We sell building kits for children online, straight to parents, and need a programmable robot on tracks that is built from bricks, beams and pins. Most of our returns come from parcel damage, lost pieces and jammed drives.

1. Volume is 50,000 kits a year. Cost ex works, packed: 16 USD at most.
2. It drives forward and back and turns on the spot, from our 2.4 GHz handset or phone app. Speed is 0.12 to 0.2 m/s on floors and short carpet. It climbs a 10° ramp.
3. While it drives, the head turns 25° or more to each side, one hand opens and shuts, and the other spins at 100 rpm or more. The eyes light up.
4. The gripping hand holds what a child puts in it, up to 35 mm wide and 20 g.
5. Built up, it fits a display bay 240 mm deep, 175 mm wide and 250 mm high, in any pose. It weighs under 550 g.
6. It joins our customers' sets: 8 mm grid, 4.8 mm studs, 3.2 mm plates, 4.9 mm pin holes, cross axles 4.7 mm over the tips with 1.8 mm arms, 3.2 mm bars.
7. It charges from our micro-USB B lead, drives for 20 minutes, and still starts after a year in the warehouse.
8. A child may hold any moving part without breaking anything.
9. Children from 8 years build it and take it apart by hand, many times. Electrics and cell stay out of their reach. EN 71 and EN IEC 62115 apply.
10. The boxed kit survives a fall of 0.8 m. We want to post a lost or broken piece rather than take the kit back.
11. The maker is a toy factory with its own toolroom, moulding, printing and packing lines. It buys motors, electronics, fasteners, springs, rubber, textiles, and turned, stamped and cast metal.

# The design

**What the tracks must pull**

1. I allow 480 g, or 4.7 N. A 10° ramp takes 0.8 N and carpet, at a drag of 0.3, another 1.4 N. Per track that is 1.1 N at the sprocket's 19.9 mm pitch radius: 22 N mm. Head and hands may add 30 N mm a side, an estimate. A 130-size toy motor gives 60 N mm rated and 150 N mm at its current limit, after the gears.

**Two motors for five motions**

2. Separate motors for head, claw and rotor would add three times 17 g, about 50 g. That gives 530 g before their gears and brackets, against 550 g, and costs more. So each track motor also drives an upright shaft behind the body. The right one works head and claw, the left one the rotor. The price is that these move only with their track.

**A closed power module**

3. Motors, gears, cell and board sit in one module, 47.8 x 38 mm in plan without its front cover, and 77.6 mm high. Loose motor and battery boxes would let a child reach the cell, the motors' leads and the fine gears. The two ABS shells close with three tapping screws. The eight side pin holes are blind, so no pin or axle pushed into them reaches the cell or the gears.

**175 : 1 in four stages**

4. One sprocket turn moves ten links of 12.3 mm. At 13,000 rpm, 0.12 to 0.2 m/s needs a ratio between 222 and 133. Three stages of 36:10 and one of 30:8 give 175:1, or 74 rpm and 0.15 m/s.
5. The fine stages have module 0.5, the last 0.75. At 150 N mm the last pinion's tooth takes 150/11.25 = 13.3 N, which bends its root to 39 MPa. At module 0.5 the same teeth would see 2.25 times that, 88 MPa, which is above acetal's strength of about 60 MPa.

**Tracks that are mended link by link**

6. A rubber track, 320 mm round, needs a rubber tool, and one tear spoils it. I use 26 acetal links a side, which clip together; a broken one is replaced by post. Tapered sprocket teeth run between two horns on each link and guide the track.
7. Sprocket and front wheel are one moulding, so one tool makes four wheels. There is no tensioner.

**A claw that gives way**

8. A pin on a 24-tooth gear, 5.66 mm off centre, pushes a rod to the outer jaw; 8-tooth gears move the inner jaw. The fingers part to 43 mm and close to 0.4 mm.
9. With a stiff rod, a stalled track would put 150/5.66 = 26.5 N or more into it. At the 24 mm jaw arm, with half going to the inner jaw, that is 80 N at the jaw gear's 4 mm radius. If one gear pair took it all, the root would see 6 x 80 x 1.85/(7.2 x 1.15²) = 93 MPa. So the rod is held by friction in a slit socket and slips at about 7 N (4 to 11 N, an estimate), up to 11 mm into a window.

**A band for the rotor**

10. Gears all the way would lock when a child holds the blades. A rubber band runs from a 21.4 mm groove to a 6.5 mm one and slips instead. The pulley turns at 74 x 12/20 = 44.4 rpm, and the rotor at 44.4 x 22.9/8, about 127 rpm.

**A head on a crank**

11. An 8 mm crank, a 32 mm link and a 16 mm rocker swing the neck by 33° to each side. A 16 mm crank would lock: 16 + 32 exceeds 16 + 29.1, the distance between the axes. The head's axle hole is turned by 15°, so that it swings evenly.

**Joints for small hands**

12. Pins and axles are acetal, which springs and slides well. Beams, bushes, frames and panels are ABS. Pin lips slope both ways, except on the head link's two pivot pins, so a pin pulls out at about 20 N, an estimate. Axle holes grip by 0.1 mm on two tips; in stiff hubs and blocks only over 0.9 mm or less. A grip of 2.4 mm would take 21 to 51 N to push on, an estimate, which is hard for a child of 8; 0.9 mm takes 0.9/2.4 of that, 8 to 19 N. Each jaw beam and the forearm block go on two axles at once, which doubles it to 16 to 38 N. The chest panels' lugs grip over their whole width, about 5 to 6 mm a panel.
13. Back, sides, deck, chest and shoulders are single frames. Building each from pinned beams would add pieces to make, count and lose.

**Electrics**

14. Bought parts are two motors, steel gear pins, screws, a 400 mAh pouch cell with protection, the board's components, LEDs, plugs, the band and the hoses. Axles run in plain holes; ball bearings would only add cost at the 44 to 127 rpm that they turn.
15. Each motor bridge limits at 0.75 A. The controller ends a stall after 1 s. The button works a latch that cuts the drives whatever the controller does.
16. Two twin leads run from keyed plugs on the module's left side through chest and collar to the eyes. The hoses to the back tanks are decoration.

**Making**

- All plastic pieces made in-house are injection moulded; 50,000 kits a year carry the tools.
- Beams, frames and wheels part through their middle; most have 0.6° of draft on their outer walls, and slides form the side holes.
- Panels are 1.5 mm skins with a flange; notches have pads behind them.
- Clear pieces (module cover, lenses, tank barrels) are PC.
- The board is two-layer FR4.

**Assembly and service**

- Factory: tape the cell into the cradle; press in gear pins and motors; screw the board into the cover; plug in the leads; lay the front on; drop in the gears on each side and close its shell; drive three screws.
- Builder: right side, back frame, chest bracket, left side; drive shafts and gears; chest panels; arms; neck drive and deck; collar, rail and tanks; head and eye plugs; wheels; tracks.
- Three screws open the module. Most joints outside it are made to come apart by hand; the head link's pivot pins need sloped lips for that.

**Check against the brief**

1. Cost: not costed; 16 USD is still to be shown. Two motors, shared mouldings, plain bearings and single frames serve it.
2. Speed: 0.15 m/s at the motor's nominal speed; to be tested under load, as are ramp and carpet. Moves are timed, since no encoder is fitted. Each track has its own motor, so the robot can turn on the spot; the radio with your handset and app is to be tested.
3. Head: met, 33° against 25°. Rotor: about 127 rpm without slip; to be tested. The right hand snaps once per turn of the right sprocket. Eyes: one white LED each; their light through the guides of point 9 is to be tested.
4. Grip: 35 mm needs about 9 mm of slip, and 11 mm is there. At 4 N in the rod the fingers press with 0.8 N or more, and at friction 0.2 they hold 0.3 N against 0.2 N for 20 g. To be tested. The load is held only while the right track stands, so the robot cannot carry it straight ahead. Is that enough for you? Carrying takes a motor for the claw alone, at 17 g before its gears and bracket, and more cost; we need your answer before tools are cut.
5. Size: met in driven poses, about 210 x 158 x 227 mm with the antennas upright and the claw open, against 240 x 175 x 250 mm; with pieces turned outward by hand, to be tested. Mass: 480 g, an estimate; to be weighed.
6. Grid fit: met in nominal sizes (8, 4.8, 3.2, 4.9, 4.7 x 1.8 and 3.2 mm); stud grip is set at the moulds' trial.
7. The opening for the micro-USB B plug is in the module's right side; the socket behind it must still be added to the model, and charging tested. Twenty minutes allows 1.2 A on average; to be tested. The latch draws about 7 µA, or 61 mAh a year of 400 mAh; self-discharge is to be tested.
8. Held parts: claw and rotor slip; to be tested. After a slip, the rod is pulled back by hand. If the jaws are held shut, it can draw out of its socket, 8 mm deep against a stroke of 2 x 5.66 = 11.3 mm; if they are held open, it strikes the end of the 11 mm window. Both must be lengthened. The head has no slipping joint, and the current limit doesn't protect it near the ends of its swing, where crank and link line up: it must get one.
9. Building by hand: stiff hubs take 8 to 19 N to push on, an estimate; to be tested. Jaw beams and forearm block take 16 to 38 N, which can be hard for a child of 8. Before release only one of the two axle holes in each may grip, which brings them to 8 to 19 N; in the model both still do. By the same measure the chest panels could take 5.2/2.4 x 21 = 46 N or more; their lugs must be cut to 0.9 mm of grip a panel, then tested. Whether gears and track wheels creep along their axles with so short a grip is to be tested too. Cell, board and motors are out of reach; the eyes' leads and plugs are not, since the builder fits them: missed there. Before release the lamps must move into the module, with flexible light guides up to the eyes in place of leads; the guides' path, their bends and their coupling to the lamps are to be worked out. The guides add cost, and their brightness and their life in the swinging neck are to be tested. The model doesn't have this change yet: its lamps still sit in the head, on leads. The standards are to be tested.
10. Fall in the box: the box is still to be designed, and then tested. Kit pieces can be posted singly; a fault inside the module means posting a module.
11. Making: as the maker works, except the bought PE hoses, which aren't on its list: missed there. They must become rubber, or you must allow them.

design.py (build123d, millimetres) builds the pieces and their assembly, and ends with product, the parts list, where each made piece names the folder of its shop programs. Its other words: bodies: what moves as one, the first standing still; joins: how the copies of a body hold; joints: a tree, each at 0 in the pose drawn; stops: copies that meet at the end of a range; loops: pins that close a linkage; couples: gears, screws, belts and cables; rolls: how it runs on the floor; cables: drawn only; order: each copy with the way it comes from, and how far; show: about six seconds of the product at work; along: threaded on before the wire is fixed; yearly: how many are made in a year; spec: the ratings, loads, sizes and flows of such a product; drives: what moves each axis; tools: tool points with their payload. Part 1 of 3:

FILE: design.py
"""Tracked programmable brick robot: a power module, and the kit elements that are pinned round it.

x is the robot's left, -y its front, z up; y = 0 lies on the rear axle. `side` is -1 on its right and 1 on its left.
"""
import math
from collections import defaultdict
from contextlib import contextmanager

from build123d import *


# The brick system's standard faces: pin hole, cross axle, stud and clip bar
U = 8  # hole and stud pitch
GAP = 0.1  # each element stays this far inside its cell of the grid
THICK, THIN = U - 2 * GAP, U / 2 - 2 * GAP  # along the holes
BEAM_H = 7.4
BARREL_D = 7.2
HOLE_D, RECESS_D, RECESS, HOLE_EASE = 4.9, 6.2, 0.8, 0.2
AXLE_D, AXLE_ARM, FLANK_PLAY = 4.7, 1.8, 0.04
SOCKET = 8  # depth of an axle socket
LAND = 5.8  # the straight middle of a hole
GRIP = 0.1  # interference of the friction fits; pins and axle holes bear on slit ends or on two sides only, so that a hand can join them
GRIP_L = 0.9  # an axle hole in a web, hub or block cannot spring, and grips over this length only, so that about 20 N seats it
STUD_GRIP = 0.02  # a brick's stiff walls and tubes grip a stud by this much; their cores are fitted at the mould's trial
PLAY = 0.2  # clearance of the kit's running fits
PIN_D, PIN_BORE, PIN_COLLAR, PIN_LIP = 4.8, 3.1, 6, 5.5
PIN_SLIT, PIN_SLIT_L, PIN_SPRING = 1.2, 6.5, 4.6  # the last is the length of the end that presses in its hole
STUD_D, STUD_H, PLATE_H, BRICK_H, SIDE_HOLE_H = 4.8, 1.7, 3.2, 9.6, 5.6
UNDERSIDE = 2.1  # depth of a plate's hollow
BAR_D = 3.2
CLIP_SNAP = 0.3  # a clip's mouth is this much narrower than its bar or hinge pin, so that it bears being undone and clipped on again
LEG = 12  # from a connector's hole to the end of its leg
STUB_LEG = 6  # the same to the shoulder of an axle stub
KNUCKLE_LEG = 14
WALL = 1.4
INSIDE_R = WALL / 2  # where a wall meets a floor inside a moulding
DRAFT, DEEP_DRAFT = 0.6, 1.2  # degrees
LEAD_IN = 0.3
GATE_ROOM = 0.5  # for the gate's scar, on a piece that has no free face
SEAM_W, SEAM_DEPTH = 0.6, 0.2

# Tracks
LINKS, LINK_PITCH, LINK_W = 26, 12.3, 38
LINK_UNDER, LINK_ARCH, LINK_TOP, LINK_CLEAT = 2, 2.8, 3.2, 4.2  # above the hinge axes
HINGE_BARREL_D, HINGE_PIN_D, HINGE_EAR_D = 3.2, 2.4, 4.8
EAR_IN, EAR_OUT = 4.4, 6.2  # from the link's middle
HORN_L, HORN_T, HORN_H = 4.6, 1.1, 1.8  # the horns reach this far below the hinge axes
SPROCKET_TEETH, TOP_TEETH = 10, 6
TOOTH_H, TOOTH_LEAN, TOOTH_PLAY = 2.5, 8, 0.3  # above a link's hinge axes; degrees from square to the link; at each flank
TEETH_W, RING_W = 5.2, 8.2  # at the tips and at the roots
PITCH_R, TOP_PITCH_R = (LINK_PITCH / 2 / math.sin(math.pi / teeth) for teeth in (SPROCKET_TEETH, TOP_TEETH))
DRUM_D, TOP_DRUM_D, DRUM_W, WHEEL_HUB_W = 33.6, 17, 18, 11.8
TRACK_X = 54
AXLE_Z = 24.1
REAR, FRONT, TOP = (0, AXLE_Z), (-11 * U, AXLE_Z), (-5 * U, AXLE_Z + 5 * U)  # y, z of the wheels
OUTPUT = (-3 * U, AXLE_Z)

# Power module
MODULE_X, MODULE_Y, MODULE_Z = 3 * U - GAP, (-45.6, -7.6), (10.4, 88)
MODULE_PINS = [(-5 * U, AXLE_Z), (-3 * U, TOP[1]), (-4 * U, AXLE_Z + 7 * U), (-2 * U, AXLE_Z + 7 * U)]
PIN_FLOOR_X, PIN_FLOOR_T, STIRRUP_W, STIRRUP_L = 2 * U + GAP, 1.1, 1.8, 8.2  # a floor on two legs closes each of these holes
MODULE_FRONT_HOLES, MODULE_SEAM = [AXLE_Z + k * U for k in (1, 2, 3)], -41
DOWELS, DOWEL_D, DOWEL_L, DOWEL_BOSS = [(-11.4, 14.2), (-41.8, 84.2)], 3, 9, 5.8
SEAT_RUN = 0.4  # the shells' slots for dowels and gear pins are this much longer than wide
MODULE_SCREWS, SCREW_TUBE_D = [(-37.5, 13.9), (-11.2, 46), (-24, 84.5)], 6.6
SCREW_D, SCREW_L, SCREW_PILOT, SCREW_CLEAR, SCREW_POCKET, SCREW_SEAT = 2.2, 6.5, 1.8, 2.4, 4.6, 1.6
FINE_MODULE, FINE_SHIFT, FINE_BACKLASH = 0.5, 0.2, 0.07
LAST_MODULE, LAST_SHIFT, LAST_BACKLASH = 0.75, 0.35, 0.1  # the last stage bears a stalled track
PINION_TEETH, WHEEL_TEETH, LAST_TEETH, OUTPUT_TEETH = 10, 36, 8, 30  # three fine stages and the last give 175 : 1
WHEEL_W, PINION_W, THIRD_W, OUTPUT_W, MOTOR_PINION_W = 1.4, 2.4, 1.8, 3.2, 3.6
FIRST_STAGE_X, STAGE_GAP = 13.2, 0.4
GEAR_PIN_D, GEAR_PIN_L, GEAR_PIN_BORE, GEAR_PIN_LAND, GEAR_BOSS_D, JOURNAL_D = 2, 14, 1.97, 2.8, 4.4, 3
GEAR_PIN_ENDS, GEAR_PIN_SPARE = (22.2, 22.2, 23.7), 0.8  # the pins are pressed in, knurl first, until they end here; room under them
GEAR_PIN_KNURL_D, GEAR_PIN_KNURL_SPAN = GEAR_PIN_BORE + GRIP, (0.4, 4.4)  # it bites into the cradle, clear of the gears
MOTOR_D, MOTOR_FLATS, MOTOR_L, MOTOR_CAP, MOTOR_SHAFT_D, MOTOR_SHAFT_L, MOTOR_BOSS_D, MOTOR_BOSS_H = 20.1, 15.1, 25, 5, 2, 9, 6.1, 1.6  # size 130
KNURL_D, KNURL_RIBS, KNURL_SPAN, PINION_BORE = 2.08, 10, (2.2, 5.4), 1.98  # on the motor's shaft
MOTOR_FACE_X, MOTOR_STOP, MOTOR_STOP_D = 11.2, 5.6, 2.6  # the stops stand beside the motor's axis
CELL, CELL_AT, CELL_SHIFT = (7, 36.5, 20), (-37.6, 37.5), 0.3  # pouch cell 702035
CRADLE_W, CRADLE_WALL = 14, 1
COVER_W, COVER_H, COVER_Z, COVER_RIM, COVER_FRONT = 31.6, 63.6, 48, 42.9, 54  # rim and front: forward of the rear axle
RIDGE_W, RIDGE_FRONT, COVER_TAB = 16, 60, 1.2
COVER_RIBS, COVER_BARS, COVER_CHEVRON, RELIEF = (46.4, 48.2), (51, 53.2, 55.4), 33, 0.4  # heights above the floor; how far they stand out
BOARD_W, BOARD_H, BOARD_T, BOARD_Z, BOARD_BACK = 27.2, 59, 1.2, COVER_Z, 47.4
BOARD_FRONT = BOARD_BACK + BOARD_T
BOARD_SCREWS = [(-4.6, -23), (-4.6, 6), (4.6, 6)]  # from the board's middle
BUTTON_Z, BUTTON_W, BUTTON_H, BUTTON_SEAT, BUTTON_FLANGE = 66.5, 7, 6.7, 1.8, 1
SWITCH_H, SWITCH_STEM_D, SWITCH_TRAVEL = 6, 3.5, 0.25
USB_Z = 40  # on the right side, where a plug comes in through the track's loop
CELL_SOCKET, MOTOR_SOCKETS = (-10, 31), {-1: (4.5, 39), 1: (-1.5, 39)}  # x, z of their mouths, on the board's back
EYE_SOCKET_X, EYE_SOCKETS = 12.9, {-1: 74.3, 1: 68.3}  # x and z of their mouths, on the left side
EYE_SOCKET, EYE_NOSE, EYE_GRIP, EYE_PLUG_H = (4.25, 4, 2.9), (3, 2.6, 1.8), (11, 3.4, 3), 1.6  # JST SH, 2 poles: along, across, high; its axis above the board


def mesh_after(centre, teeth, dy, module=FINE_MODULE):
    """Centre of the next gear in the module: it stands dy further back, and above."""
    return centre[0] + dy, centre[1] + math.sqrt((module * teeth / 2) ** 2 - dy ** 2)


THIRD = mesh_after(OUTPUT, OUTPUT_TEETH + LAST_TEETH, -1, LAST_MODULE)
SECOND = mesh_after(THIRD, WHEEL_TEETH + PINION_TEETH, -1)
FIRST = {side: mesh_after(SECOND, WHEEL_TEETH + PINION_TEETH, -7.1 * side) for side in (-1, 1)}
MOTOR = {side: mesh_after(FIRST[side], WHEEL_TEETH + PINION_TEETH, -1.8 * side) for side in (-1, 1)}
STAGE_X = [FIRST_STAGE_X + k * (WHEEL_W + STAGE_GAP) for k in range(3)]  # inner faces of the first, second and third gear
OUTPUT_X = STAGE_X[2] + THIRD_W + STAGE_GAP
STAGE_ENDS = [x + WHEEL_W + PINION_W for x in STAGE_X[:2]] + [OUTPUT_X + OUTPUT_W - PLAY]
GEAR_PINS = {side: (FIRST[side], SECOND, THIRD) for side in (-1, 1)}

# Kit gears, module 1
BACKLASH = 0.15
BEVEL_TEETH, CROWN_TEETH, SPUR_TEETH, JAW_TEETH = 12, 20, 24, 8
CRANK_THROW = U / math.sqrt(2)

# Torso
ARM_Z = AXLE_Z + 9 * U
DECK_Z = ARM_Z + 3 * U
UPRIGHT_X, FRAME_X, ARM_X, BRACKET_X, SHOULDER_X = (U * k for k in (2.5, 3.5, 4.5, 5.5, 6.5))
TAKE_OFF_X = U
BACK_RAILS = (AXLE_Z + 1.5 * U, ARM_Z - 1.5 * U)  # each lies right behind a bevel gear
CHEST_AXLE = (-10 * U, ARM_Z)
CHEST_GRIP_X = BEAM_H / 2 - U  # the middle panel grips this axle too, so the bracket grips it only at the inner end of its right lug
NECK_Y, POST_Y, FIN_Y, HOSE_Y, EAR_Y = -3.5 * U, -5 * U, -2 * U, -3 * U, -6 * U
COLLAR_PINS = [(x, y) for x in (-1.5 * U, 1.5 * U) for y in (-1.5 * U, 1.5 * U)]
COLLAR_RUN = 0.2  # its pin holes are this much longer toward the hub, so a pin's lips catch whichever way they stand
COLLAR_LEAD_X, COLLAR_LEAD_D = 2.5 * U, 8  # passes one eye's plug beside the other's lead
COLLAR_D, COLLAR_RIB_D, COLLAR_H, COLLAR_HUB_H = 63, 67.4, 26, 20
COLLAR_RIBS = (10.4, 13.8, 16.4, 19, 25)
NECK_RING_D, NECK_RING_H, NECK_D, NECK_H = 30.4, 9.2, 23.6, 7.4
HEAD_CRANK, HEAD_LINK, HEAD_ROCKER = U, 4 * U, 2 * U
HEAD_CRANK_ANGLE, HEAD_CLOCK = 180, 15  # the head's axle hole is turned by the latter, so that it swings evenly
RAIL_Z, RAIL_TILT, RAIL_BEND = DECK_Z + 27.2, 30, 22.5
FIN_YAW = 12
TANK_X, TANK_POST_Y, TANK_TILT, HOSE_TILT = 5 * U, U, RAIL_TILT, 45
TANK_D, TANK_CAP_D, TANK_CAP_H, TANK_BARREL_H, TANK_FOOT_H, TANK_HOSE = 23.6, 26, 14, 14, 20, 8
HOSE_D, HOSE_ROOT_D, HOSE_PITCH = 7.2, 6, 3
HOSE_WAY = [(59, 6, 153), (62, 26, 165), (61, 46, 169), (56, 62, 163), (51, 67, 149)]
PANEL_W, PANEL_WALL, PANEL_DEPTH = 23.6, 1.5, 3.6
NOTCH_L, NOTCH_W, NOTCH_DEPTH = 4, 6, 2
# Show faces as (up, out) from the lug's hole
CHEST_FACE = [(-16.5, 1.5), (-9, 8.5), (5, 12.5), (20.5, 14), (29.5, 2.5)]
SIDE_FACE, SIDE_TILT = [(4, 7.5), (17.5, 7.5), (25.5, -1.5), (31, -10), (34, -19)], 35
SHOULDER_FACE, SHOULDER_TILT = [(-2, 10.5), (12, 12.6), (30.5, 13), (37, 0.5)], 10
CHEEK_PEG = (16, -12)

# Arms
JAW_X, JAW_Y, JAW_ARM = (-7 * U, -6 * U), -11.5 * U, 2 * LEG
ROD_AXLE, ROD_END_L, ROD_SLIP, BALL_D = 9, 31.4, 11, 6.6
ROD_SLIT_L = 10  # opens the rod end's socket on the side toward the body, so that the rod slips at about 7 N
ROD_L = KNUCKLE_LEG + ROD_AXLE * U + ROD_END_L - 2 * SOCKET
CLAW_CRANK_ANGLE = 30
CLIP_REACH, FINGER_TIP = 3.6, (10.4, 11.2)
PULLEY_Y, ROTOR_Y, FOREARM_TIES = -9 * U, -15 * U, (-12 * U, -11 * U)
PULLEY_D, PULLEY_GROOVE_D, BUSH_GROOVE_D, BAND_D, BAND_X = 23.8, 21.4, 6.5, 1.5, 62
ROTOR_BLADES = 10
# radius, leading edge, trailing edge, half height
BLADE = [(3.4, -1, 1, 3.7), (7, -0.4, 2.6, 3.6), (11, -0.5, 3.8, 2.9), (15, -1.6, 2.8, 1.9), (17.6, -3.2, -1, 0.8)]

# Head
HEAD_Z = 161.1
HEAD_STUDS = (8, 5)
EYE_X, EYE_D, EYE_RIBS, LENS_D, LENS_SEAT, LENS_RIM = 2 * U, 24, 12, 16, 2.6, 1.4
LED_D, LED_H, LED_FLANGE_D, LED_LEGS, LAMP_SEAT = 3, 5.2, 3.8, 1.05, 1
LEAD_HOLE, LEAD_HOLE_D = (2.5 * U, -U / 2), 5.6  # passes an eye's plug
CAP_FRONT, CAP_RISE, CROWN_RISE = -24, 18.2, 3.6
ANTENNA_Y, ANTENNA_ARM, ANTENNA_SEAT, ANTENNA_BAR, ANTENNA_LEAN = 4, 22, 6, 38, (43, 52)
ANTENNA_SWING = (-114, 150.9)  # from upright: back on to the tank's hanger, forward on to the vent

X, Y, Z = Vector(1, 0, 0), Vector(0, 1, 0), Vector(0, 0, 1)
CUT, KEEP = Mode.SUBTRACT, Mode.INTERSECT
ON = (Align.CENTER, Align.CENTER, Align.MIN)
LYING = (0, 90, 0)


# ---------------------------------------------------------------- sketches and features
def polar(r, degrees):
    return r * math.cos(math.radians(degrees)), r * math.sin(math.radians(degrees))


def bearing_to(a, b):
    return math.degrees(math.atan2(b[1] - a[1], b[0] - a[0]))


def outline(points, radius=0):
    with BuildSketch() as sketch:
        Polygon(*points, align=None)
        if radius:
            fillet(sketch.vertices(), radius)
    return sketch.sketch


def discs(d, *centres):
    with BuildSketch() as sketch:
        with Locations(*(centres or [(0, 0)])):
            Circle(d / 2)
    return sketch.sketch


def pad(w, h, centre=(0, 0), radius=0.3):
    with BuildSketch() as sketch:
        with Locations(centre):
            RectangleRounded(w, h, radius)
    return sketch.sketch


def slot(a, b, w=BEAM_H):
    with BuildSketch() as sketch:
        with Locations(((a[0] + b[0]) / 2, (a[1] + b[1]) / 2)):
            SlotCenterToCenter(math.dist(a, b), w, math.degrees(math.atan2(b[1] - a[1], b[0] - a[0])))
    return sketch.sketch


def aimed(w, run, centre, target):
    """A short slot about `centre` that points at `target`: it locates across, and lets two mouldings shrink unequally."""
    return Pos(*centre) * Rot(0, 0, bearing_to(centre, target)) * slot((-run / 2, 0), (run / 2, 0), w)


def seam(centre):
    """Section of the shallow V that stands where two elements meet."""
    return Pos(*centre) * outline([(-SEAM_DEPTH, 0), (0, -SEAM_W / 2), (SEAM_DEPTH, 0), (0, SEAM_W / 2)])


def arms(width, d_along, d_across):
    with BuildSketch() as sketch:
        for angle, d in ((0, d_along), (90, d_across)):
            add(Rectangle(U, width, angle, mode=Mode.PRIVATE) & Circle(d / 2, mode=Mode.PRIVATE))
    return sketch.sketch


def cross(wider=0, grips=True):
    """Section of an axle hole. It grips two of the axle's tips and springs oval, or clears all four; its flanks carry the torque."""
    clear = AXLE_D + GAP + wider
    return arms(AXLE_ARM + FLANK_PLAY + wider, AXLE_D - GRIP + wider if grips else clear, clear)


def pinching(d, centre=(0, 0)):
    """Section of a hole that grips a round shank of diameter d on two sides."""
    return Pos(*centre) * slot((0, -0.15), (0, 0.15), d - GRIP)


def drafted(sketch, start, end, mode=Mode.ADD, angle=DRAFT):
    """Extrudes a sketch from z = start to z = end, narrowing on the way."""
    neutral, prisms = Plane((0, 0, start), z_dir=Z * (end - start)), []
    for face in (Pos(0, 0, start) * sketch).faces():
        prism = extrude(face, abs(end - start), dir=neutral.z_dir, mode=Mode.PRIVATE).solid()
        prisms.append(prism.draft([wall for wall in prism.faces() if abs(wall.normal_at().Z) < 0.5], neutral, angle) if angle else prism)
    add(prisms, mode=mode)


def parted(sketch, thickness, angle=DRAFT):
    """Extrudes a sketch to both sides of the parting at z = 0, with draft."""
    for way in (-1, 1):
        drafted(sketch, 0, way * thickness / 2, angle=angle)


def cored(sketch, thickness=THICK, web=0):
    """Cuts a sketch in from both faces, with draft."""
    for way in (-1, 1):
        drafted(sketch, way * thickness / 2, way * web / 2, CUT, DEEP_DRAFT)


def hollowed(sketch, mouth, floor):
    """Cuts a hollow upward, with draft, and with a radius round its floor."""
    with BuildPart() as room:
        drafted(sketch, mouth, floor)
        fillet(room.faces().sort_by(Axis.Z)[-1].edges(), INSIDE_R)
    add(room.part, mode=CUT)


def round_roots(piece):
    """Rounds the roots of the ribs and blocks that stand free on a floor."""
    fillet([edge for face in piece.faces().filter_by(Plane.XY) for wire in face.inner_wires() for edge in wire.edges()], INSIDE_R)


def round_corners(piece, *levels):
    """Rounds the corners that lie at these heights inside a round element."""
    fillet([edge for edge in piece.edges().filter_by(GeomType.CIRCLE) if any(abs(edge.center().Z - z) < GAP / 2 for z in levels)], INSIDE_R)


def straight(sketch, start, end, mode=Mode.ADD, plane=Plane.XY):
    return extrude(plane.offset(start) * sketch, end - start, dir=plane.z_dir, mode=mode)


def across(sketch, mode, width=6 * U):
    """Extrudes a sketch in x and z through the piece along y."""
    straight(sketch, -width / 2, width / 2, mode, Plane.XZ)


def turned(profile, mode=Mode.ADD):
    """Revolves points (radius, z) about z."""
    return revolve(Plane.XZ * outline(profile), Axis.Z, mode=mode)


def turned_along(profile, angle=0, mode=Mode.ADD):
    """Revolves points (distance, radius) about a line in the parting that leaves the origin at `angle`."""
    return revolve(Rot(0, 0, angle) * Rot(90, 0, 0) * outline(profile), Axis((0, 0, 0), (*polar(1, angle), 0)), mode=mode)


def pin_hole(thickness=THICK):
    """The standard pin hole, with a recess for collar or lip at each end."""
    floor = thickness / 2 - RECESS
    half = [(HOLE_D / 2, floor - HOLE_EASE), (HOLE_D / 2 + HOLE_EASE, floor), (RECESS_D / 2, floor), (RECESS_D / 2 + 0.02, thickness / 2 + GAP), (0, thickness / 2 + GAP)]
    with BuildPart() as hole:
        turned(half + [(r, -z) for r, z in reversed(half)])
    return hole.part


def pin_holes(centres, thickness=THICK):
    hole = pin_hole(thickness)
    with Locations(*centres):
        add(hole, mode=CUT)


def cross_holes(*centres):
    for centre in centres or [(0, 0)]:
        straight(Pos(*centre) * cross(), -5 * U, 5 * U, CUT)


def stiff_cross(start, end, grip_at=0):
    """Room of an axle hole whose walls cannot spring: its flanks guide all along, and its tips grip for a short way about `grip_at`."""
    with BuildPart() as hole:
        straight(cross(), start, end)
        for a, b in ((start, grip_at - GRIP_L / 2), (grip_at + GRIP_L / 2, end)):
            if b - a > GAP:
                straight(cross(grips=False), a, b)
    return hole.part


def eased_cross_holes(*centres, middle=0, clock=0):
    """Axle holes that grip in the middle of a straight land, and open with draft toward both ends."""
    run = U / 2
    with BuildPart() as hole:
        add(stiff_cross(-LAND / 2, LAND / 2))
        for way in (-1, 1):
            drafted(cross(2 * run * math.tan(math.radians(DEEP_DRAFT)), grips=False), way * (LAND / 2 + run), way * LAND / 2, angle=DEEP_DRAFT)
    with Locations(*[Pos(x, y, middle) * Rot(0, 0, clock) for x, y in centres or [(0, 0)]]):
        add(hole.part, mode=CUT)


def facing(angle):
    """The plane across a leg that leaves the origin at `angle`."""
    return Plane((0, 0, 0), x_dir=Z, z_dir=(*polar(1, angle), 0))


def barrel(start, end, angle=0):
    r = BARREL_D / 2
    turned_along([(start, 0), (start, r - 0.7), (start + 0.5, r), (end - LEAD_IN, r), (end, r - LEAD_IN), (end, 0)], angle)


def flutes(start, end, angle=0, land=1.9):
    """Four grooves along a connector's leg, between the arms of its cross."""
    for y in (-1, 1):
        for z in (-1, 1):
            straight(pad(U, U, (z * (land + U / 2), y * (land + U / 2))), start, end + GAP, CUT, facing(angle))


def waist(start, end):
    """Narrows a leg along x, and leaves a ring at its mouth."""
    r = BARREL_D / 2
    turned_along([(start, r + GAP), (start + LEAD_IN, r - 0.25), (end - 1.2, r - 0.25), (end - 1, r + GAP)], mode=CUT)


def socket(end, angle=0):
    straight(cross(), end - SOCKET + GAP / 2, end + 1, CUT, facing(angle))


def flank(module, teeth, shift, backlash, addendum, dedendum):
    """Root, and three points of the involute, each as radius and angle from the tooth's middle."""
    pressure, pitch = math.radians(20), module * teeth / 2
    base, root, tip = pitch * math.cos(pressure), pitch - module * (dedendum - shift), pitch + module * (addendum + shift)
    half = (math.pi * module / 2 + 2 * shift * module * math.tan(pressure) - backlash) / (2 * pitch) + math.tan(pressure) - pressure
    low = max(base, root + 0.2 * module)
    points = [(r, half - math.tan(a := math.acos(base / r)) + a) for r in (low, (low + tip) / 2, tip)]
    return [(r, math.degrees(a)) for r, a in [(root, points[0][1]), *points]]


def toothed(points, teeth, clock=0):
    edges = []
    for k in range(teeth):
        at = clock + 360 * k / teeth
        rise, fall = ([polar(r, at + way * a) for r, a in points] for way in (-1, 1))
        edges += [Edge.make_line(*rise[:2]), Edge.make_three_point_arc(*rise[1:]), Edge.make_line(rise[-1], fall[-1]),
                  Edge.make_three_point_arc(*fall[:0:-1]), Edge.make_line(fall[1], fall[0]),
                  Edge.make_line(fall[0], polar(points[0][0], at + 360 / teeth - points[0][1]))]
    return Sketch([Face(Wire(edges))])


def spur(teeth, module=1, shift=0, backlash=BACKLASH, addendum=1, dedendum=1.25, clock=0):
    return toothed(flank(module, teeth, shift, backlash, addendum, dedendum), teeth, clock)


def fine_pinion():
    return spur(PINION_TEETH, FINE_MODULE, FINE_SHIFT, FINE_BACKLASH, addendum=0.85)


def fine_wheel():
    return spur(WHEEL_TEETH, FINE_MODULE, -FINE_SHIFT, FINE_BACKLASH, addendum=0.9)


def bevel_teeth(teeth, mate, near, far):
    """Straight bevel teeth between two distances from the apex, which is the origin."""
    cone, reach = math.atan2(teeth, mate), math.hypot(teeth, mate) / 2
    virtual = teeth / math.cos(cone)
    rays = [(math.tan(cone + math.atan((r - virtual / 2) / reach)), a * virtual / teeth) for r, a in flank(1, virtual, 0, BACKLASH, 0.9, 1.15)]
    loft([Pos(0, 0, z) * toothed([(z * slope, a) for slope, a in rays], teeth) for z in (near, far)], ruled=True)


# ---------------------------------------------------------------- beams, frames and brackets
def make_beam(holes, thickness=THICK):
    reach = (holes - 1) * U / 2
    with BuildPart() as beam:
        parted(slot((-reach, 0), (reach, 0)), thickness)
        pin_holes([(k * U - reach, 0) for k in range(holes)], thickness)
    return beam.part


def make_jaw_beam():
    with BuildPart() as beam:
        parted(slot((-U, 0), (U, 0)), THICK)
        pin_holes([(0, 0)])
        for way in (-1, 1):
            drafted(discs(RECESS_D, (-U, 0), (U, 0)), way * THICK / 2, way * (THICK / 2 - RECESS), CUT, 8)
        eased_cross_holes((-U, 0), (U, 0))
    return beam.part


def make_lever(length):
    """Thin arm with an axle hole at its root and a pin hole at its end"""
    with BuildPart() as lever:
        parted(slot((0, 0), (length, 0)), THIN)
        pin_holes([(length, 0)], THIN)
        cross_holes()
    return lever.part


def make_shoulder_plate():
    ends = [(0, POST_Y - HOSE_Y), (0, FIN_Y - HOSE_Y)]
    with BuildPart() as plate:
        straight(slot(*ends) + slot((0, 0), (U, 0), BARREL_D), -THIN / 2, THIN / 2)
        pin_holes([(0, k * U) for k in range(-2, 2)], THIN)
        cross_holes((U, 0))
    return plate.part


def bars(*lines):
    """Plan of a frame: bars along x or y, each given by its two end holes."""
    with BuildSketch() as plan:
        for (x0, y0), (x1, y1) in lines:
            with Locations(((x0 + x1) / 2, (y0 + y1) / 2)):
                Rectangle(abs(x1 - x0) + THICK, abs(y1 - y0) + THICK)
        fillet(plan.vertices(), 0.8)
    return plan.sketch


def side_holes(centres, angle):
    """Pin holes that lie in the parting. Side cores form them from the way `angle`; the far recess is a groove."""
    with BuildPart() as hole:
        turned_along([(-U / 2, 0), (-U / 2, HOLE_D / 2), (THICK / 2 - RECESS, HOLE_D / 2), (THICK / 2 - RECESS, RECESS_D / 2), (U / 2, RECESS_D / 2), (U / 2, 0)])
        for way in (-1, 1):
            drafted(pad(2 * RECESS + GAP, RECESS_D + GAP, (-THICK / 2, 0)), way * THICK / 2, 0)
    with Locations(*[Pos(*centre) * Rot(0, 0, angle) for centre in centres]):
        add(hole.part, mode=CUT)


BACK_HOLES = [AXLE_Z + k * U for k in (0, 5, 7, 9)]


def make_back_frame():
    """Stands behind the module, and bears the rear axles and take-off shafts."""
    with BuildPart() as frame:
        parted(bars(*[((x, AXLE_Z), (x, ARM_Z)) for x in (-UPRIGHT_X, UPRIGHT_X)], *[((-UPRIGHT_X, z), (UPRIGHT_X, z)) for z in BACK_RAILS]), THICK)
        for side, angle in ((-1, 180), (1, 0)):
            side_holes([(side * UPRIGHT_X, z) for z in BACK_HOLES], angle)
        for z, angle in zip(BACK_RAILS, (-90, 90)):
            side_holes([(-TAKE_OFF_X, z), (TAKE_OFF_X, z)], angle)
        pin_holes([(side * UPRIGHT_X, AXLE_Z + k * U) for side in (-1, 1) for k in (1, 2, 3, 4, 6, 8)] + [(0, z) for z in BACK_RAILS])
        cored(discs(4, *[(side * 14.4, BACK_RAILS[0]) for side in (-1, 1)]))
    return frame.part


DECK_PINS = (-4 * U, -2 * U)


def make_side_frame():
    """Six holes by five, about the shoulder shaft"""
    rows, front = (-2 * U, 0, 2 * U), -5 * U
    with BuildPart() as frame:
        parted(bars(*[((front, v), (0, v)) for v in rows], *[((u, rows[0]), (u, rows[2])) for u in (front, 0)]), THICK)
        side_holes([(u, rows[2]) for u in DECK_PINS], 90)
        grid = [(-i * U, k * U) for i in range(6) for k in range(-2, 3) if k % 2 == 0 or i in (0, 5)]
        pin_holes([(u, v) for u, v in grid if v != rows[2] or u not in DECK_PINS])
    return frame.part


def make_deck_frame():
    """Ties the side frames together and carries collar, posts and fins."""
    with BuildPart() as frame:
        parted(bars(*[((-BRACKET_X, y), (BRACKET_X, y)) for y in (POST_Y, FIN_Y)],
                        *[((side * x, POST_Y), (side * x, FIN_Y)) for side in (-1, 1) for x in (FRAME_X, BRACKET_X)],
                        *[((side * TANK_X, FIN_Y), (side * TANK_X, TANK_POST_Y)) for side in (-1, 1)]), THICK)
        pin_holes([(k * U - BRACKET_X, y) for k in range(12) for y in (POST_Y, FIN_Y)])
        pin_holes([(side * x, POST_Y + k * U) for side in (-1, 1) for x in (FRAME_X, BRACKET_X) for k in (1, 2)])
        pin_holes([(side * TANK_X, TANK_POST_Y - k * U) for side in (-1, 1) for k in (1, 2)])
        eased_cross_holes((-TANK_X, TANK_POST_Y), (TANK_X, TANK_POST_Y))
    return frame.part


def make_chest_bracket():
    """Holds the chest panels' axle in two cross holes."""
    with BuildPart() as frame:
        parted(bars(((-UPRIGHT_X, EAR_Y), (UPRIGHT_X, EAR_Y)), *[((side * UPRIGHT_X, EAR_Y), (side * UPRIGHT_X, DECK_PINS[1])) for side in (-1, 1)],
                        *[((side * U, CHEST_AXLE[0]), (side * U, EAR_Y)) for side in (-1, 1)]), THICK)
        for side, angle in ((-1, 180), (1, 0)):
            side_holes([(side * UPRIGHT_X, y) for y in DECK_PINS], angle)
        add(Plane.YZ * Pos(CHEST_AXLE[0], 0) * stiff_cross(-2 * U, 2 * U, CHEST_GRIP_X), mode=CUT)
        pin_holes([(side * UPRIGHT_X, EAR_Y + k * U) for side in (-1, 1) for k in (0, 1, 3)])
        pin_holes([(side * U, EAR_Y - k * U) for side in (-1, 1) for k in range(4)] + [(0, EAR_Y)])
        cored(discs(3.6, (-1.75 * U, EAR_Y), (1.75 * U, EAR_Y)))
    return frame.part


def make_shoulder_bracket():
    """A bar along y with an upright ear at each end; the ears bear the arm shaft and the shoulder panel, and clear the crank gear."""
    reach, ear = 2 * U, 6.6
    ears = [way * (reach - (THICK - ear) / 2) for way in (-1, 1)]
    with BuildPart() as bracket:
        parted(bars(((0, -reach), (0, reach))), THICK)
        for way, y in zip((-1, 1), ears):
            parted(pad(U + THICK / 2, ear, ((U + THICK / 2) / 2, y), 0.8), THICK)
            drafted(pad(BEAM_H, ear - GAP, (U, y)), 0, 2 * U)
            drafted(pad(U + 1, 2 * RECESS + PLAY, (U, way * (reach - THICK / 2))), 2 * U, U / 2 + 0.6, CUT)  # for a pin's collar
        across(pad(4 * U, 2 * U, (0, 0)) + discs(BEAM_H - 0.2, (U, U)), KEEP)
        side_holes([(0, -U), (0, U)], 180)
        across(discs(HOLE_D, (U, 0), (U, U)), CUT)
        pin_holes([(0, y) for y in (-reach, 0, reach)])
    return bracket.part


WRIST_PINS = (-9 * U, -8 * U)


def make_wrist_block():
    """Pinned to the right arm beam; the jaws turn in its two front holes. Its rear is."""
    knee = WRIST_PINS[0] - U
    with BuildPart() as block:
        parted(bars(((-BRACKET_X, WRIST_PINS[1]), (-BRACKET_X, knee)), ((JAW_X[1], knee), (JAW_X[1], JAW_Y)), ((JAW_X[0], JAW_Y), (JAW_X[1], JAW_Y))), THICK)
        side_holes([(-BRACKET_X, y) for y in WRIST_PINS], 0)
        pin_holes([(x, JAW_Y) for x in JAW_X] + [((JAW_X[1] - BRACKET_X) / 2, knee)])
        cored(discs(3.2, (JAW_X[1], (knee + JAW_Y) / 2)))
    return block.part


DRUM_Y = sum(FOREARM_TIES) / 2


def make_forearm_block():
    """An upright drum on the forearm's two ties, with a lug that bears the pulley axle; drum and lug are one moulding"""
    d, high, lug = 2 * U - 2 * GAP, 19, (-U / 2, PULLEY_Y - DRUM_Y)
    with BuildPart() as block:
        half = [(d / 2 - 0.2, high / 2 - 1.4), (d / 2 - 1.5, high / 2), (0, high / 2)]
        turned([(r, -z) for r, z in reversed(half)] + [(d / 2, 0)] + half)
        parted(pad(THICK - GAP, lug[1] + BEAM_H / 2 - 3, (lug[0], (lug[1] + BEAM_H / 2 + 3) / 2)), BEAM_H)
        parted(pad(d + GAP, d - 0.4, radius=0.8), BEAM_H - 0.4)
        cored(discs(d - 5), high, BEAM_H - 0.6)
        cored(slot((lug[0], U + 2), (lug[0], lug[1] - 6), 3.6) + discs(2.2, (0, 0), (-3.4, 0), (3.4, 0)), BEAM_H)
        for y in FOREARM_TIES:
            add(Plane.YZ * Pos(y - DRUM_Y, 0) * stiff_cross(-U, U), mode=CUT)
        straight(discs(HOLE_D, (lug[1], 0)), -U, U, CUT, Plane.YZ)
    return block.part


# ---------------------------------------------------------------- pins, axles, bushes and connectors
def gate_flat(y, length=U):
    """Flattens a round piece's side at y, and so makes room for the gate's scar."""
    straight(pad(length, 2 * GATE_ROOM, (0, y)), -U, U, CUT)


def pin_end(length, angle, start=0, slit=PIN_SLIT_L, shank=PIN_D, square=False):
    """One end of a snap pin: collar, free shank, and two springy halves that press in the hole and end in a lip each.

    A lip slopes both ways, so that a hand pulls the pin out of a blind or square-edged hole again; a `square` one leaves no end play"""
    lip, collar, r = length - RECESS - GAP / 2, start + RECESS - GAP, (HOLE_D + GRIP) / 2
    swell, barb = max(length - PIN_SPRING, collar + 0.8), PIN_LIP / 2 - r
    ledge = [(lip, PIN_LIP / 2)] if square else []
    turned_along([(start, 0), (start, PIN_COLLAR / 2), (collar, PIN_COLLAR / 2), (collar, shank / 2), (swell - 0.5, shank / 2), (swell, r), (lip, r),
                  *ledge, (lip + barb, PIN_LIP / 2), (length - 2 * GAP, AXLE_D / 2), (length - 2 * GAP, 0)], angle)
    straight(discs(U) - slot((0, -barb - GAP), (0, barb + GAP), HOLE_D), lip, length, CUT, facing(angle))
    with Locations(Pos(*polar(length, angle)) * Rot(0, 0, angle)):
        Box(2 * slit, PIN_SLIT, U, mode=CUT)


def make_pin(short=1, long=1):
    """Friction pin that spans `short` holes on one side of its collar and `long` on the other."""
    slit = min(PIN_SLIT_L, ((short + long) * U - PIN_SLIT) / 2)
    with BuildPart() as pin:
        pin_end(long * U, 0, slit=slit)
        pin_end(short * U, 180, slit=slit)
        gate_flat(PIN_COLLAR / 2, 2 * RECESS)
        Cylinder(PIN_BORE / 2, 6 * U, rotation=LYING, mode=CUT)
    return pin.part


def axle_shank(start, end, angle=0):
    r = AXLE_D / 2
    straight(arms(AXLE_ARM, AXLE_D, AXLE_D), start, end, plane=facing(angle))
    for tip, way in ((start, 1), (end, -1)):
        if abs(tip) > STUB_LEG:
            turned_along([(tip - way, r - 1.4), (tip + way * 0.8, r + 0.4), (tip - way, r + 0.4)], angle, CUT)


def make_axle(holes):
    """The short axles stand on the floors of sockets, so their gated end leaves room for its scar"""
    with BuildPart() as axle:
        axle_shank(GAP - holes * U / 2, holes * U / 2 - (GATE_ROOM if holes <= 4 else GAP))
    return axle.part


def make_stop_axle():
    """Five holes long; its head lies in a beam's recess."""
    with BuildPart() as axle:
        axle_shank(2 * GAP, 5 * U - GAP)
        straight(discs(PIN_COLLAR), GAP, RECESS, plane=Plane.YZ)
    return axle.part


def make_crank_pin():
    """A head and a smooth shank for the crank gear, and an axle end for the fork."""
    with BuildPart() as pin:
        axle_shank(GAP - U, 2 * GAP)
        straight(discs(HOLE_D - PLAY), GAP, U - RECESS, plane=Plane.YZ)
        straight(discs(PIN_COLLAR), U - RECESS, U - GAP, plane=Plane.YZ)
        straight(discs(PIN_BORE - 0.5), 1.6, U, CUT, Plane.YZ)
    return pin.part


def make_pivot_pin():
    """Its collar is the head; a beam turns on its smooth shank, and it snaps into a thin lever"""
    with BuildPart() as pin:
        pin_end(1.5 * U, 0, start=GAP, shank=HOLE_D - PLAY, square=True)
        Cylinder(PIN_BORE / 2, 6 * U, rotation=LYING, mode=CUT)
    return pin.part


def make_bush():
    r, waist, half = BARREL_D / 2, 3.3, THICK / 2
    with BuildPart() as bush:
        turned([(0, -half), (r, -half), (r, 1.3 - half), (waist, 1.7 - half), (waist, half - 1.7), (r, half - 1.3), (r, half), (0, half)])
        cross_holes()
    return bush.part


def grooved(d, groove_d):
    r, root, half = d / 2, groove_d / 2, THIN / 2
    turned([(0, -half), (r, -half), (r, -1.2), (root, -0.5), (root, 0.5), (r, 1.2), (r, half), (0, half)])


def make_half_bush():
    with BuildPart() as bush:
        grooved(BARREL_D + 0.2, BUSH_GROOVE_D)
        cross_holes()
    return bush.part


def make_pulley():
    with BuildPart() as pulley:
        grooved(PULLEY_D, PULLEY_GROOVE_D)
        for way in (-1, 1):
            turned([(3.4, way * THIN / 2), (3.6, way), (9.4, way), (9.6, way * THIN / 2)], CUT)
        with PolarLocations(6.5, 6):
            Cylinder(HOLE_D / 2, U, mode=CUT)
        add(stiff_cross(-U / 2, U / 2), mode=CUT)
    return pulley.part


def make_spacer(thickness=THICK):
    with BuildPart() as spacer:
        parted(discs(THICK), thickness)
        pin_holes([(0, 0)], thickness)
    return spacer.part


def make_joiner():
    with BuildPart() as joiner:
        barrel(GAP - U, U - GAP)
        straight(cross(), -U, U, CUT, Plane.YZ)
        for way in (-1, 1):
            straight(pad(PIN_SLIT, 2 * U), *sorted((way * 1.5, way * U)), CUT)
    return joiner.part


def make_jaw_elbow():
    """Two axle sockets at a right angle, and a pin hole through their meeting."""
    with BuildPart() as elbow:
        parted(discs(BEAM_H + PLAY), THICK)
        for angle in (0, 90):
            barrel(1, LEG - GAP, angle)
        for angle in (0, 90):
            flutes(U / 2, LEG - GAP, angle)
            socket(LEG - GAP, angle)
        pin_holes([(0, 0)])
    return elbow.part


def make_stub_elbow(angle, leg=LEG):
    """An axle socket along x, and `angle` from it a leg that ends in an axle stub."""
    with BuildPart() as elbow:
        parted(discs(BEAM_H + PLAY), THICK)
        barrel(1, leg - GAP, angle)
        axle_shank(STUB_LEG - 1, leg + SOCKET - GAP, angle)
        barrel(1, LEG - GAP)
        if leg > STUB_LEG:
            flutes(U / 2, leg - GAP, angle, 1.3)
        flutes(U / 2, LEG - GAP)
        socket(LEG - GAP)
        pin_holes([(0, 0)])
    return elbow.part


def make_cross_connector():
    """An axle hole along z and an axle socket along x; windows let both spring."""
    with BuildPart() as connector:
        Cylinder(BEAM_H / 2, THICK)
        barrel(1, LEG - GAP)
        waist(5, LEG - GAP)
        socket(LEG - GAP)
        cross_holes()
        for way in (-1, 1):
            straight(pad(3.6, 5), way * 1.6, way * U, CUT, Plane.XZ)
        straight(slot((6.2, 0), (9.6, 0), 1.2), -U, U, CUT, Plane.XZ)
    return connector.part


KNUCKLE_D, KNUCKLE_ROOT, TONGUE_T, KNUCKLE_PIN_D = 5.8, 4.3, 3.4, 2.5


def make_fork():
    with BuildPart() as fork:
        straight(slot((0, 0), (KNUCKLE_ROOT + 1, 0), KNUCKLE_D), -U / 2, U / 2)
        Cylinder(BARREL_D / 2 - GAP / 2, 4 * U, rotation=LYING, mode=KEEP)
        barrel(KNUCKLE_ROOT, KNUCKLE_LEG - GAP)
        waist(7, KNUCKLE_LEG - GAP)
        Box(2 * KNUCKLE_ROOT, U, TONGUE_T + PLAY, mode=CUT)
        straight(pinching(KNUCKLE_PIN_D), -U, U, CUT)
        socket(KNUCKLE_LEG - GAP)
        straight(slot((8.2, 0), (11.6, 0), 1.2), -U, U, CUT, Plane.XZ)
    return fork.part


def make_tongue():
    with BuildPart() as tongue:
        straight(slot((0, 0), (KNUCKLE_ROOT + 1, 0), KNUCKLE_D), -TONGUE_T / 2, TONGUE_T / 2)
        Cylinder((KNUCKLE_PIN_D + PLAY) / 2, U, mode=CUT)
        barrel(KNUCKLE_ROOT, KNUCKLE_LEG - GAP)
        waist(7, KNUCKLE_LEG - GAP)
        socket(KNUCKLE_LEG - GAP)
        straight(slot((8.2, 0), (11.6, 0), 1.2), -U, U, CUT)
    return tongue.part


def make_knuckle_pin():
    with BuildPart() as pin:
        Cylinder(KNUCKLE_PIN_D / 2, BARREL_D - PLAY, rotation=LYING)
        chamfer(pin.edges().filter_by(GeomType.CIRCLE), LEAD_IN)
    return pin.part


def make_ball_pin():
    """Joins the outer jaw's two knuckles and carries the rod"""
    with BuildPart() as pin:
        for angle in (0, 180):
            pin_end(1.5 * U, angle)
        Sphere(BALL_D / 2, rotation=LYING)
        gate_flat(BALL_D / 2)
        Cylinder(PIN_BORE / 2, 6 * U, rotation=LYING, mode=CUT)
    return pin.part


def rod_slit():
    """Along and across the slit in the rod end's socket"""
    return pad(2 * ROD_SLIT_L, PIN_SLIT, (ROD_END_L, 0))


def make_rod_end():
    """Its eye is a half socket; the lower knuckle keeps it on the ball.

    The rod holds in the slit socket by friction alone. When the claw meets something thick, the rod slips on into the window, which spares jaw gears and crank"""
    eye, floor = (BALL_D + PLAY) / 2, ROD_END_L - SOCKET
    with BuildPart() as end:
        parted(discs(BALL_D + 3), BARREL_D, DEEP_DRAFT)
        straight(pad(floor - ROD_SLIP - 4, 4, ((floor - ROD_SLIP + 2) / 2, 0)), -1.8, 1.8)
        straight(pad(ROD_SLIP + 3, BEAM_H, (floor - ROD_SLIP / 2, 0), 1), -2.2, 2.2)
        barrel(floor, ROD_END_L - GAP)
        straight(pad(ROD_SLIP + GAP, AXLE_D + 0.4, (floor + (GAP - ROD_SLIP) / 2, 0)), -U, U, CUT)
        socket(ROD_END_L - GAP)
        straight(rod_slit(), 0, U, CUT, Plane.XZ)
        Sphere(eye, mode=CUT)
        Cone(eye, eye + 0.2, U, align=ON, mode=CUT)
        Cylinder(HOLE_D / 2 + 0.45, U, mode=CUT)
    return end.part


def make_finger_clip():
    """A snap peg for the jaw beam, and a clip for the finger's bar."""
    mouth = (BAR_D - CLIP_SNAP) / 2
    with BuildPart() as clip:
        pin_end(U, 180)
        straight(discs(PIN_BORE), -U, -1, CUT, Plane.YZ)
        straight(slot((-0.6, 0), (CLIP_REACH, 0), 5.6) & pad(2 * U, U, (U - 0.6, 0)), -2, 2)
        straight(discs(BAR_D - GRIP, (CLIP_REACH, 0)), -U, U, CUT)
        straight(outline([(CLIP_REACH, mouth), (CLIP_REACH + 1.4, mouth), (CLIP_REACH + 3, 2), (CLIP_REACH + 3, -2), (CLIP_REACH + 1.4, -mouth), (CLIP_REACH, -mouth)]), -U, U, CUT)
    return clip.part


def make_finger():
    """A frame with a clip bar along y, and two splayed prongs."""
    spine, tip = 5.4, FINGER_TIP
    with BuildPart() as finger:
        straight(pad(spine + 3.6, 8.2, (spine / 2, 0), 1), -1.8, 1.8)
        straight(pad(spine + 0.6, 4.4, (spine / 2 - 2.1, 0)), -U, U, CUT)
        Cylinder(BAR_D / 2, 5, rotation=(90, 0, 0))
        for way in (-1, 1):
            root, end = Vector(spine - 0.2, way * 2.6), Vector(tip[0], way * tip[1])
            with Locations(Plane(root, z_dir=end - root)):
                Cylinder(BAR_D / 2 - GAP, (end - root).length + 1, align=ON)
            fillet(finger.edges().filter_by(GeomType.CIRCLE).sort_by(Axis((0, 0, 0), (0, way, 0)))[-1], 1.2)
        straight(discs(1.2, (1.6, 3.15), (1.6, -3.15), (spine + 0.2, 0)), 1, 2, CUT)
    return finger.part


# ---------------------------------------------------------------- gears, wheels and track
def make_spur_gear():
    with BuildPart() as gear:
        straight(spur(SPUR_TEETH), -THIN / 2, THIN / 2)
        Cylinder(9.7, THICK - 2 * RECESS)
        for way in (-1, 1):
            turned([(3.5, way * U / 2), (3.5, way * 1.2), (8.4, way * 1.2), (8.4, way * U / 2)], CUT)
        straight(discs(BARREL_D - 0.6, *[polar(CRANK_THROW, 45 + 90 * k) for k in range(4)]), RECESS - THICK / 2, THICK / 2 - RECESS)
        straight(discs(5.2), -THICK / 2, THICK / 2)
        straight((pad(9, 2.6) + pad(2.6, 9)), -THICK / 2, THICK / 2)
        pin_holes([polar(CRANK_THROW, 45 + 90 * k) for k in range(4)])
        add(stiff_cross(-U / 2, U / 2), mode=CUT)
    return gear.part


def make_jaw_gear():
    """The teeth stand a quarter pitch off the axle hole, so that a pair meshes with the jaws alike."""
    with BuildPart() as gear:
        straight(spur(JAW_TEETH, addendum=0.85, dedendum=1, clock=90 / JAW_TEETH), 0.3 - THICK / 2, THICK / 2 - 0.3)
        Cylinder(2.95, THICK)
        cross_holes()
    return gear.part


def make_bevel_gear(teeth=BEVEL_TEETH, mate=BEVEL_TEETH, near=U / 2 + GAP, back=U - GAP):
    """Its apex is the origin; the teeth run out into a back plate."""
    r, plate = teeth / 2 + 0.4, mate / 2 + 1
    with BuildPart() as gear:
        bevel_teeth(teeth, mate, near, plate)
        straight(discs(4 * r), plate, plate + 0.9)
        Cylinder(r, 4 * U, mode=KEEP)
        if back > plate + 1:
            straight(discs(BARREL_D), plate, back)
        add(stiff_cross(0, 2 * U, (near + back) / 2), mode=CUT)
    return gear.part


def make_bevel_pinion():
    return make_bevel_gear(BEVEL_TEETH, CROWN_TEETH, 7.2, 1.5 * U + 2 - GAP)


def make_bevel_wheel():
    return make_bevel_gear(CROWN_TEETH, BEVEL_TEETH)

def track_wheel(teeth, pitch_r, drum_d, holes):
    """Notches take the links' barrels, and tapered teeth stand between their horns. The drum is dished at both ends, with a hub, and pin holes in the web."""
    tip, seat, lean = pitch_r * math.cos(math.pi / teeth) + TOOTH_H, HINGE_BARREL_D / 2 + GAP, math.radians(180 / teeth + TOOTH_LEAN)
    side = [(r, (HINGE_BARREL_D / 2 + TOOTH_PLAY) / math.cos(lean) + r * math.tan(lean)) for r in (-seat, U / 2)]
    notch = outline([(r, -t) for r, t in side] + side[::-1], 1)
    taper = [(tip + GAP, TEETH_W / 2), (pitch_r - seat - GAP, RING_W / 2 + GAP), (0, RING_W / 2 + GAP)]
    with BuildSketch() as ring:
        Circle(tip)
        with PolarLocations(pitch_r, teeth):
            add(notch, mode=CUT)
    with BuildPart() as wheel:
        parted(ring.sketch, RING_W)
        turned([(r, -z) for r, z in reversed(taper)] + taper, KEEP)
        cored(Sketch() + [Rot(0, 0, 360 * (k + 0.5) / teeth) * pad(2.2, 3.6, (tip - 3.3, 0), 0.8) for k in range(teeth)], RING_W, 2)  # against sink marks
        parted(discs(drum_d), DRUM_W, DEEP_DRAFT)
        cored(discs(drum_d - 3), DRUM_W, PLATE_H)
        parted(discs(BARREL_D), WHEEL_HUB_W, DEEP_DRAFT)
        if holes:
            centres = [polar(U, 30 + 360 * k / holes) for k in range(holes)]
            straight(discs(BEAM_H + 1, *centres), -LAND / 2, LAND / 2)
            pin_holes(centres, LAND)
        eased_cross_holes()
    return wheel.part


def make_sprocket():
    """Drives the track at the rear, and guides it at the front."""
    return track_wheel(SPROCKET_TEETH, PITCH_R, DRUM_D, 6)


def make_top_wheel():
    return track_wheel(TOP_TEETH, TOP_PITCH_R, TOP_DRUM_D, 0)


def make_track_link():
    """Runs along x, tread toward z. The barrel at +x lies in a wheel's notch, and its pins clip into the next link's ears; a tooth stands under the arch, between the horns."""
    hinge, long, tongue, ear = LINK_PITCH / 2, LINK_PITCH / 2 - 0.45, EAR_IN - PLAY, HINGE_EAR_D / 2
    free, roof, arch = EAR_OUT + 0.4, LINK_CLEAT - 0.4, (-1.7, hinge - 3)
    with BuildPart() as link:
        straight(pad(2 * long, LINK_W), LINK_UNDER, LINK_TOP)
        straight(pad(6, 2 * free, (hinge, 0)), 0, U, CUT)
        straight(pad(2 * LINK_PITCH, 2 * EAR_IN), 0, U, CUT)
        straight(pad(arch[1] - arch[0], 2 * (EAR_IN + HORN_T), (sum(arch) / 2, 0)) + pad(4.4, 2 * tongue, (hinge - 1.2, 0)), LINK_ARCH, roof)
        straight(pad(2, 2 * tongue, (hinge, 0)), 0, LINK_CLEAT)
        straight(Pos(hinge, 0) * outline([(-HINGE_BARREL_D / 2, 0), (0, 0), (0, LINK_ARCH), (-HINGE_BARREL_D / 2, LINK_ARCH)]), -tongue, tongue, plane=Plane.XZ)
        straight(discs(HINGE_BARREL_D, (hinge, 0)), -tongue, tongue, plane=Plane.XZ)
        straight(discs(HINGE_PIN_D, (hinge, 0)), -EAR_OUT, EAR_OUT, plane=Plane.XZ)
        straight(pad(1.2, 2 * tongue, (0.4, 0)), roof, LINK_CLEAT)
        straight(pad(LINK_PITCH, 2 * free, (-LINK_PITCH, 0)), 0, U, CUT)
        for way in (-1, 1):
            across = way * EAR_IN, way * EAR_OUT
            straight(discs(HINGE_EAR_D, (-hinge, 0)) + outline([(-hinge, 0), (ear - hinge, 0), (ear - hinge, LINK_TOP), (-hinge, LINK_TOP)]), *across, plane=Plane.XZ)
            drafted(pad(HORN_L, HORN_T, (0, way * (EAR_IN + HORN_T / 2)), 0.4), LINK_UNDER, -HORN_H)
            for x in (0.6 - long, long - 0.6):
                straight(pad(1.2, LINK_W / 2 - free, (x, way * (LINK_W / 2 + free) / 2)), LINK_TOP, LINK_CLEAT)
            straight(discs(BEAM_H - 0.6, (0, way * U)), LINK_TOP, LINK_CLEAT)
        mouth = (HINGE_PIN_D - CLIP_SNAP) / 2
        clip = discs(HINGE_PIN_D + PLAY) + outline([(-mouth, 0), (-mouth, -1.4), (-1.4, -2.6), (1.4, -2.6), (mouth, -1.4), (mouth, 0)])
        straight(Pos(-hinge, 0) * clip, -free, free, CUT, Plane.XZ)
        straight(discs(HOLE_D, (0, -U), (0, U)), 0, U, CUT)
    return link.part


def make_rotor():
    with BuildPart() as blade:
        loft([Plane.YZ.offset(r) * outline([(lead - 0.2, 0), (lead, -h), (lead + 1, -h), (trail, -0.45), (trail, 0.45), (lead + 1, h), (lead, h)]) for r, lead, trail, h in BLADE])
    with BuildPart() as rotor:
        parted(discs(9.6), THICK)
        with PolarLocations(0, ROTOR_BLADES):
            add(blade.part)
        eased_cross_holes()
    return rotor.part


def make_band():
    """Rubber band, as it lies stretched round half bush and pulley."""
    small, large, apart = (BUSH_GROOVE_D + BAND_D) / 2, (PULLEY_GROOVE_D + BAND_D) / 2, PULLEY_Y - ROTOR_Y
    leave = math.degrees(math.acos((small - large) / apart))
    near, far = ([Vector(x, 0) + Vector(polar(r, a)) for a in (leave, end, -leave)] for x, r, end in ((0, small, 180), (apart, large, 0)))
    with BuildLine() as loop:
        Line(near[0], far[0])
        ThreePointArc(*far)
        Line(far[2], near[2])
        ThreePointArc(*near)
    with BuildPart() as band:
        sweep(Plane(near[0], z_dir=far[0] - near[0]) * discs(BAND_D), loop.wire())
    return band.part


# ---------------------------------------------------------------- panels, collar, fins, tanks and hoses
def tilted(points, tilt):
    c, s = polar(1, tilt)
    return [(u * c - v * s, u * s + v * c) for u, v in points]


def behind(face, depth=0):
    """Section of all that lies `depth` or more behind a panel's show face."""
    points = [Vector(p) for p in face]
    ways = [(b - a).normalized() for a, b in zip(points, points[1:])]
    points[0], points[-1] = points[0] - ways[0] * 9, points[-1] + ways[-1] * 9
    inward = [Vector(w.Y, -w.X) for w in (ways[0], *ways, ways[-1])]
    line = [p + (a + b) * (depth / (1 + a.dot(b))) for p, a, b in zip(points, inward, inward[1:])]
    with BuildSketch() as section:
        with BuildLine():
            FilletPolyline(*line, radius=max(3 - depth, 1))
            Polyline(line[-1], (line[-1].X + 20, line[-1].Y), (line[-1].X + 20, -60), (line[0].X - 20, -60), (line[0].X - 20, line[0].Y), line[0])
        make_face()
    return section.sketch


def panel_lug(face, centre, y, width):
    """A lug behind the show face, with its hole along y still to be cut."""
    r, top = BEAM_H / 2, max(v for _, v in face) + 1
    with BuildPart() as lug:
        drafted(pad(3 * U, width + 0.2, (centre[0], y)), top, centre[1] - r - 1)
        across(Pos(*centre) * (discs(BEAM_H) + outline([(-r, 0), (r, 0), (r + 0.6, 40), (-r - 0.6, 40)])), KEEP)
        across(behind(face), KEEP)
    return lug.part


def panel_pockets(face, plan, depth):
    """What is taken from the show face inside `plan`."""
    with BuildPart() as pockets:
        drafted(plan, max(v for _, v in face) + 1, min(v for _, v in face) - U)
        across(behind(face, depth), CUT)
    return pockets.part


def panel_notches(face, places):
    return panel_pockets(face, Sketch() + [pad(NOTCH_L, NOTCH_W, (x, 0)) for x in places], NOTCH_DEPTH)


def panel_shell(face, notches):
    """A bent skin with a flange all round, and a pad behind each notch."""
    first, last, top, low = face[0][0], face[-1][0], max(v for _, v in face), min(v for _, v in face) - PANEL_WALL
    plan = pad(last - first, PANEL_W, ((first + last) / 2, 0), 1)
    with BuildPart() as hollow:
        drafted(pad(last - first - 2 * PANEL_WALL - 0.6, PANEL_W - 2 * PANEL_WALL - 0.4, ((first + last) / 2, 0)), low - 1, top)
        across(behind(face, PANEL_WALL), KEEP)
        for x in notches:
            drafted(pad(NOTCH_L + 2 * PANEL_WALL, NOTCH_W + 2 * PANEL_WALL, (x, 0)), top, low - 1, CUT)
    with BuildPart() as shell:
        drafted(plan, top + 1, low)
        across(behind(face) - behind(face, PANEL_DEPTH), KEEP)
        add(hollow.part, mode=CUT)
    return shell.part


def panel_recesses(face, notches):
    """Cuts the notches, and a line across the face at the lowest."""
    add(panel_notches(face, notches), mode=CUT)
    add(panel_pockets(face, pad(1, 2 * PANEL_W, (notches[0] + NOTCH_L / 2, 0), GAP), SEAM_DEPTH), mode=CUT)


SIDE_SECTION, SHOULDER_SECTION = tilted(SIDE_FACE, SIDE_TILT), tilted(SHOULDER_FACE, SHOULDER_TILT)
CHEST_NOTCHES = [CHEST_FACE[0][0] + 4.6, CHEST_FACE[-1][0] - 1.6]
SIDE_NOTCHES = [SIDE_SECTION[0][0] + 1.6]
SHOULDER_NOTCHES = [SHOULDER_SECTION[0][0] + 1.6, SHOULDER_SECTION[-1][0] - 1.6]


def make_chest_panel():
    with BuildPart() as panel:
        add(panel_shell(CHEST_FACE, CHEST_NOTCHES))
        for y in (-2.6, 2.6):
            add(panel_lug(CHEST_FACE, (0, 0), y, 2.6))
        across(cross(), CUT)
        panel_recesses(CHEST_FACE, CHEST_NOTCHES)
    return panel.part


def make_side_panel(side):
    face, peg = SIDE_SECTION, tilted([CHEEK_PEG], SIDE_TILT)[0]
    with BuildPart() as panel:
        add(panel_shell(face, SIDE_NOTCHES))
        across(Rot(0, 0, SIDE_TILT) * pad(U, 4 * U, (SIDE_FACE[0][0] - U / 2, 0)), CUT)
        for y in (-2.3, 2.3):
            add(panel_lug(face, (0, 0), y, 3.2))
        across(Rot(0, 0, SIDE_TILT) * cross(), CUT)
        add(panel_lug(face, peg, -8, 3.6))
        across(discs(HOLE_D, peg), CUT)
        panel_recesses(face, SIDE_NOTCHES)
        if side < 0:
            mirror(about=Plane.XZ, mode=Mode.REPLACE)
    return panel.part


def make_shoulder_panel():
    face = SHOULDER_SECTION
    with BuildPart() as panel:
        add(panel_shell(face, SHOULDER_NOTCHES))
        for y in (-2.2, 2.2):
            add(panel_lug(face, (0, 0), y, 1.9))
        across(discs(HOLE_D), CUT)
        panel_recesses(face, SHOULDER_NOTCHES)
    return panel.part


def tube_peg(entry, length=5.6):
    """A hollow friction peg from z = 0 down; it tapers, and grips where it enters its pin hole, `entry` below its root."""
    root, taper, bore = (HOLE_D + GRIP) / 2 + entry / 80, length / 80, PIN_BORE / 2
    turned([(bore, 0), (root, 0), (root - taper, LEAD_IN - length), (root - taper - LEAD_IN, -length), (bore, -length)])


def make_cheek_tile(side):
    with BuildPart() as tile:
        drafted(outline([(-17.5, -11.6), (13, -11.6), (13, 6), (7.5, 15.5), (-17.5, -1)], 2.4), 0, 2.6, angle=15)
        tube_peg(2.2)
        if side < 0:
            mirror(about=Plane.YZ, mode=Mode.REPLACE)
    return tile.part


def make_vent():
    """A slotted face (toward z) on a plate that the rail post passes through (along y)."""
    w, high, deep = 2 * U - 2 * GAP, 9, 3.6
    with BuildPart() as vent:
        drafted(pad(w, high, (0, PLATE_H - high / 2)), 0, deep)
        drafted(pad(w - GAP, PLATE_H - GAP, (0, PLATE_H / 2)), 0, -U)
        for k in range(4):
            drafted(pad(2.2, high - 3, ((k - 1.5) * 3.4, PLATE_H - high / 2)), deep, 1.2, CUT)
        add(Plane.XZ * Pos(0, -U / 2) * stiff_cross(-U, U, -PLATE_H / 2), mode=CUT)
    return vent.part


FIN_EYE = (35, 40)
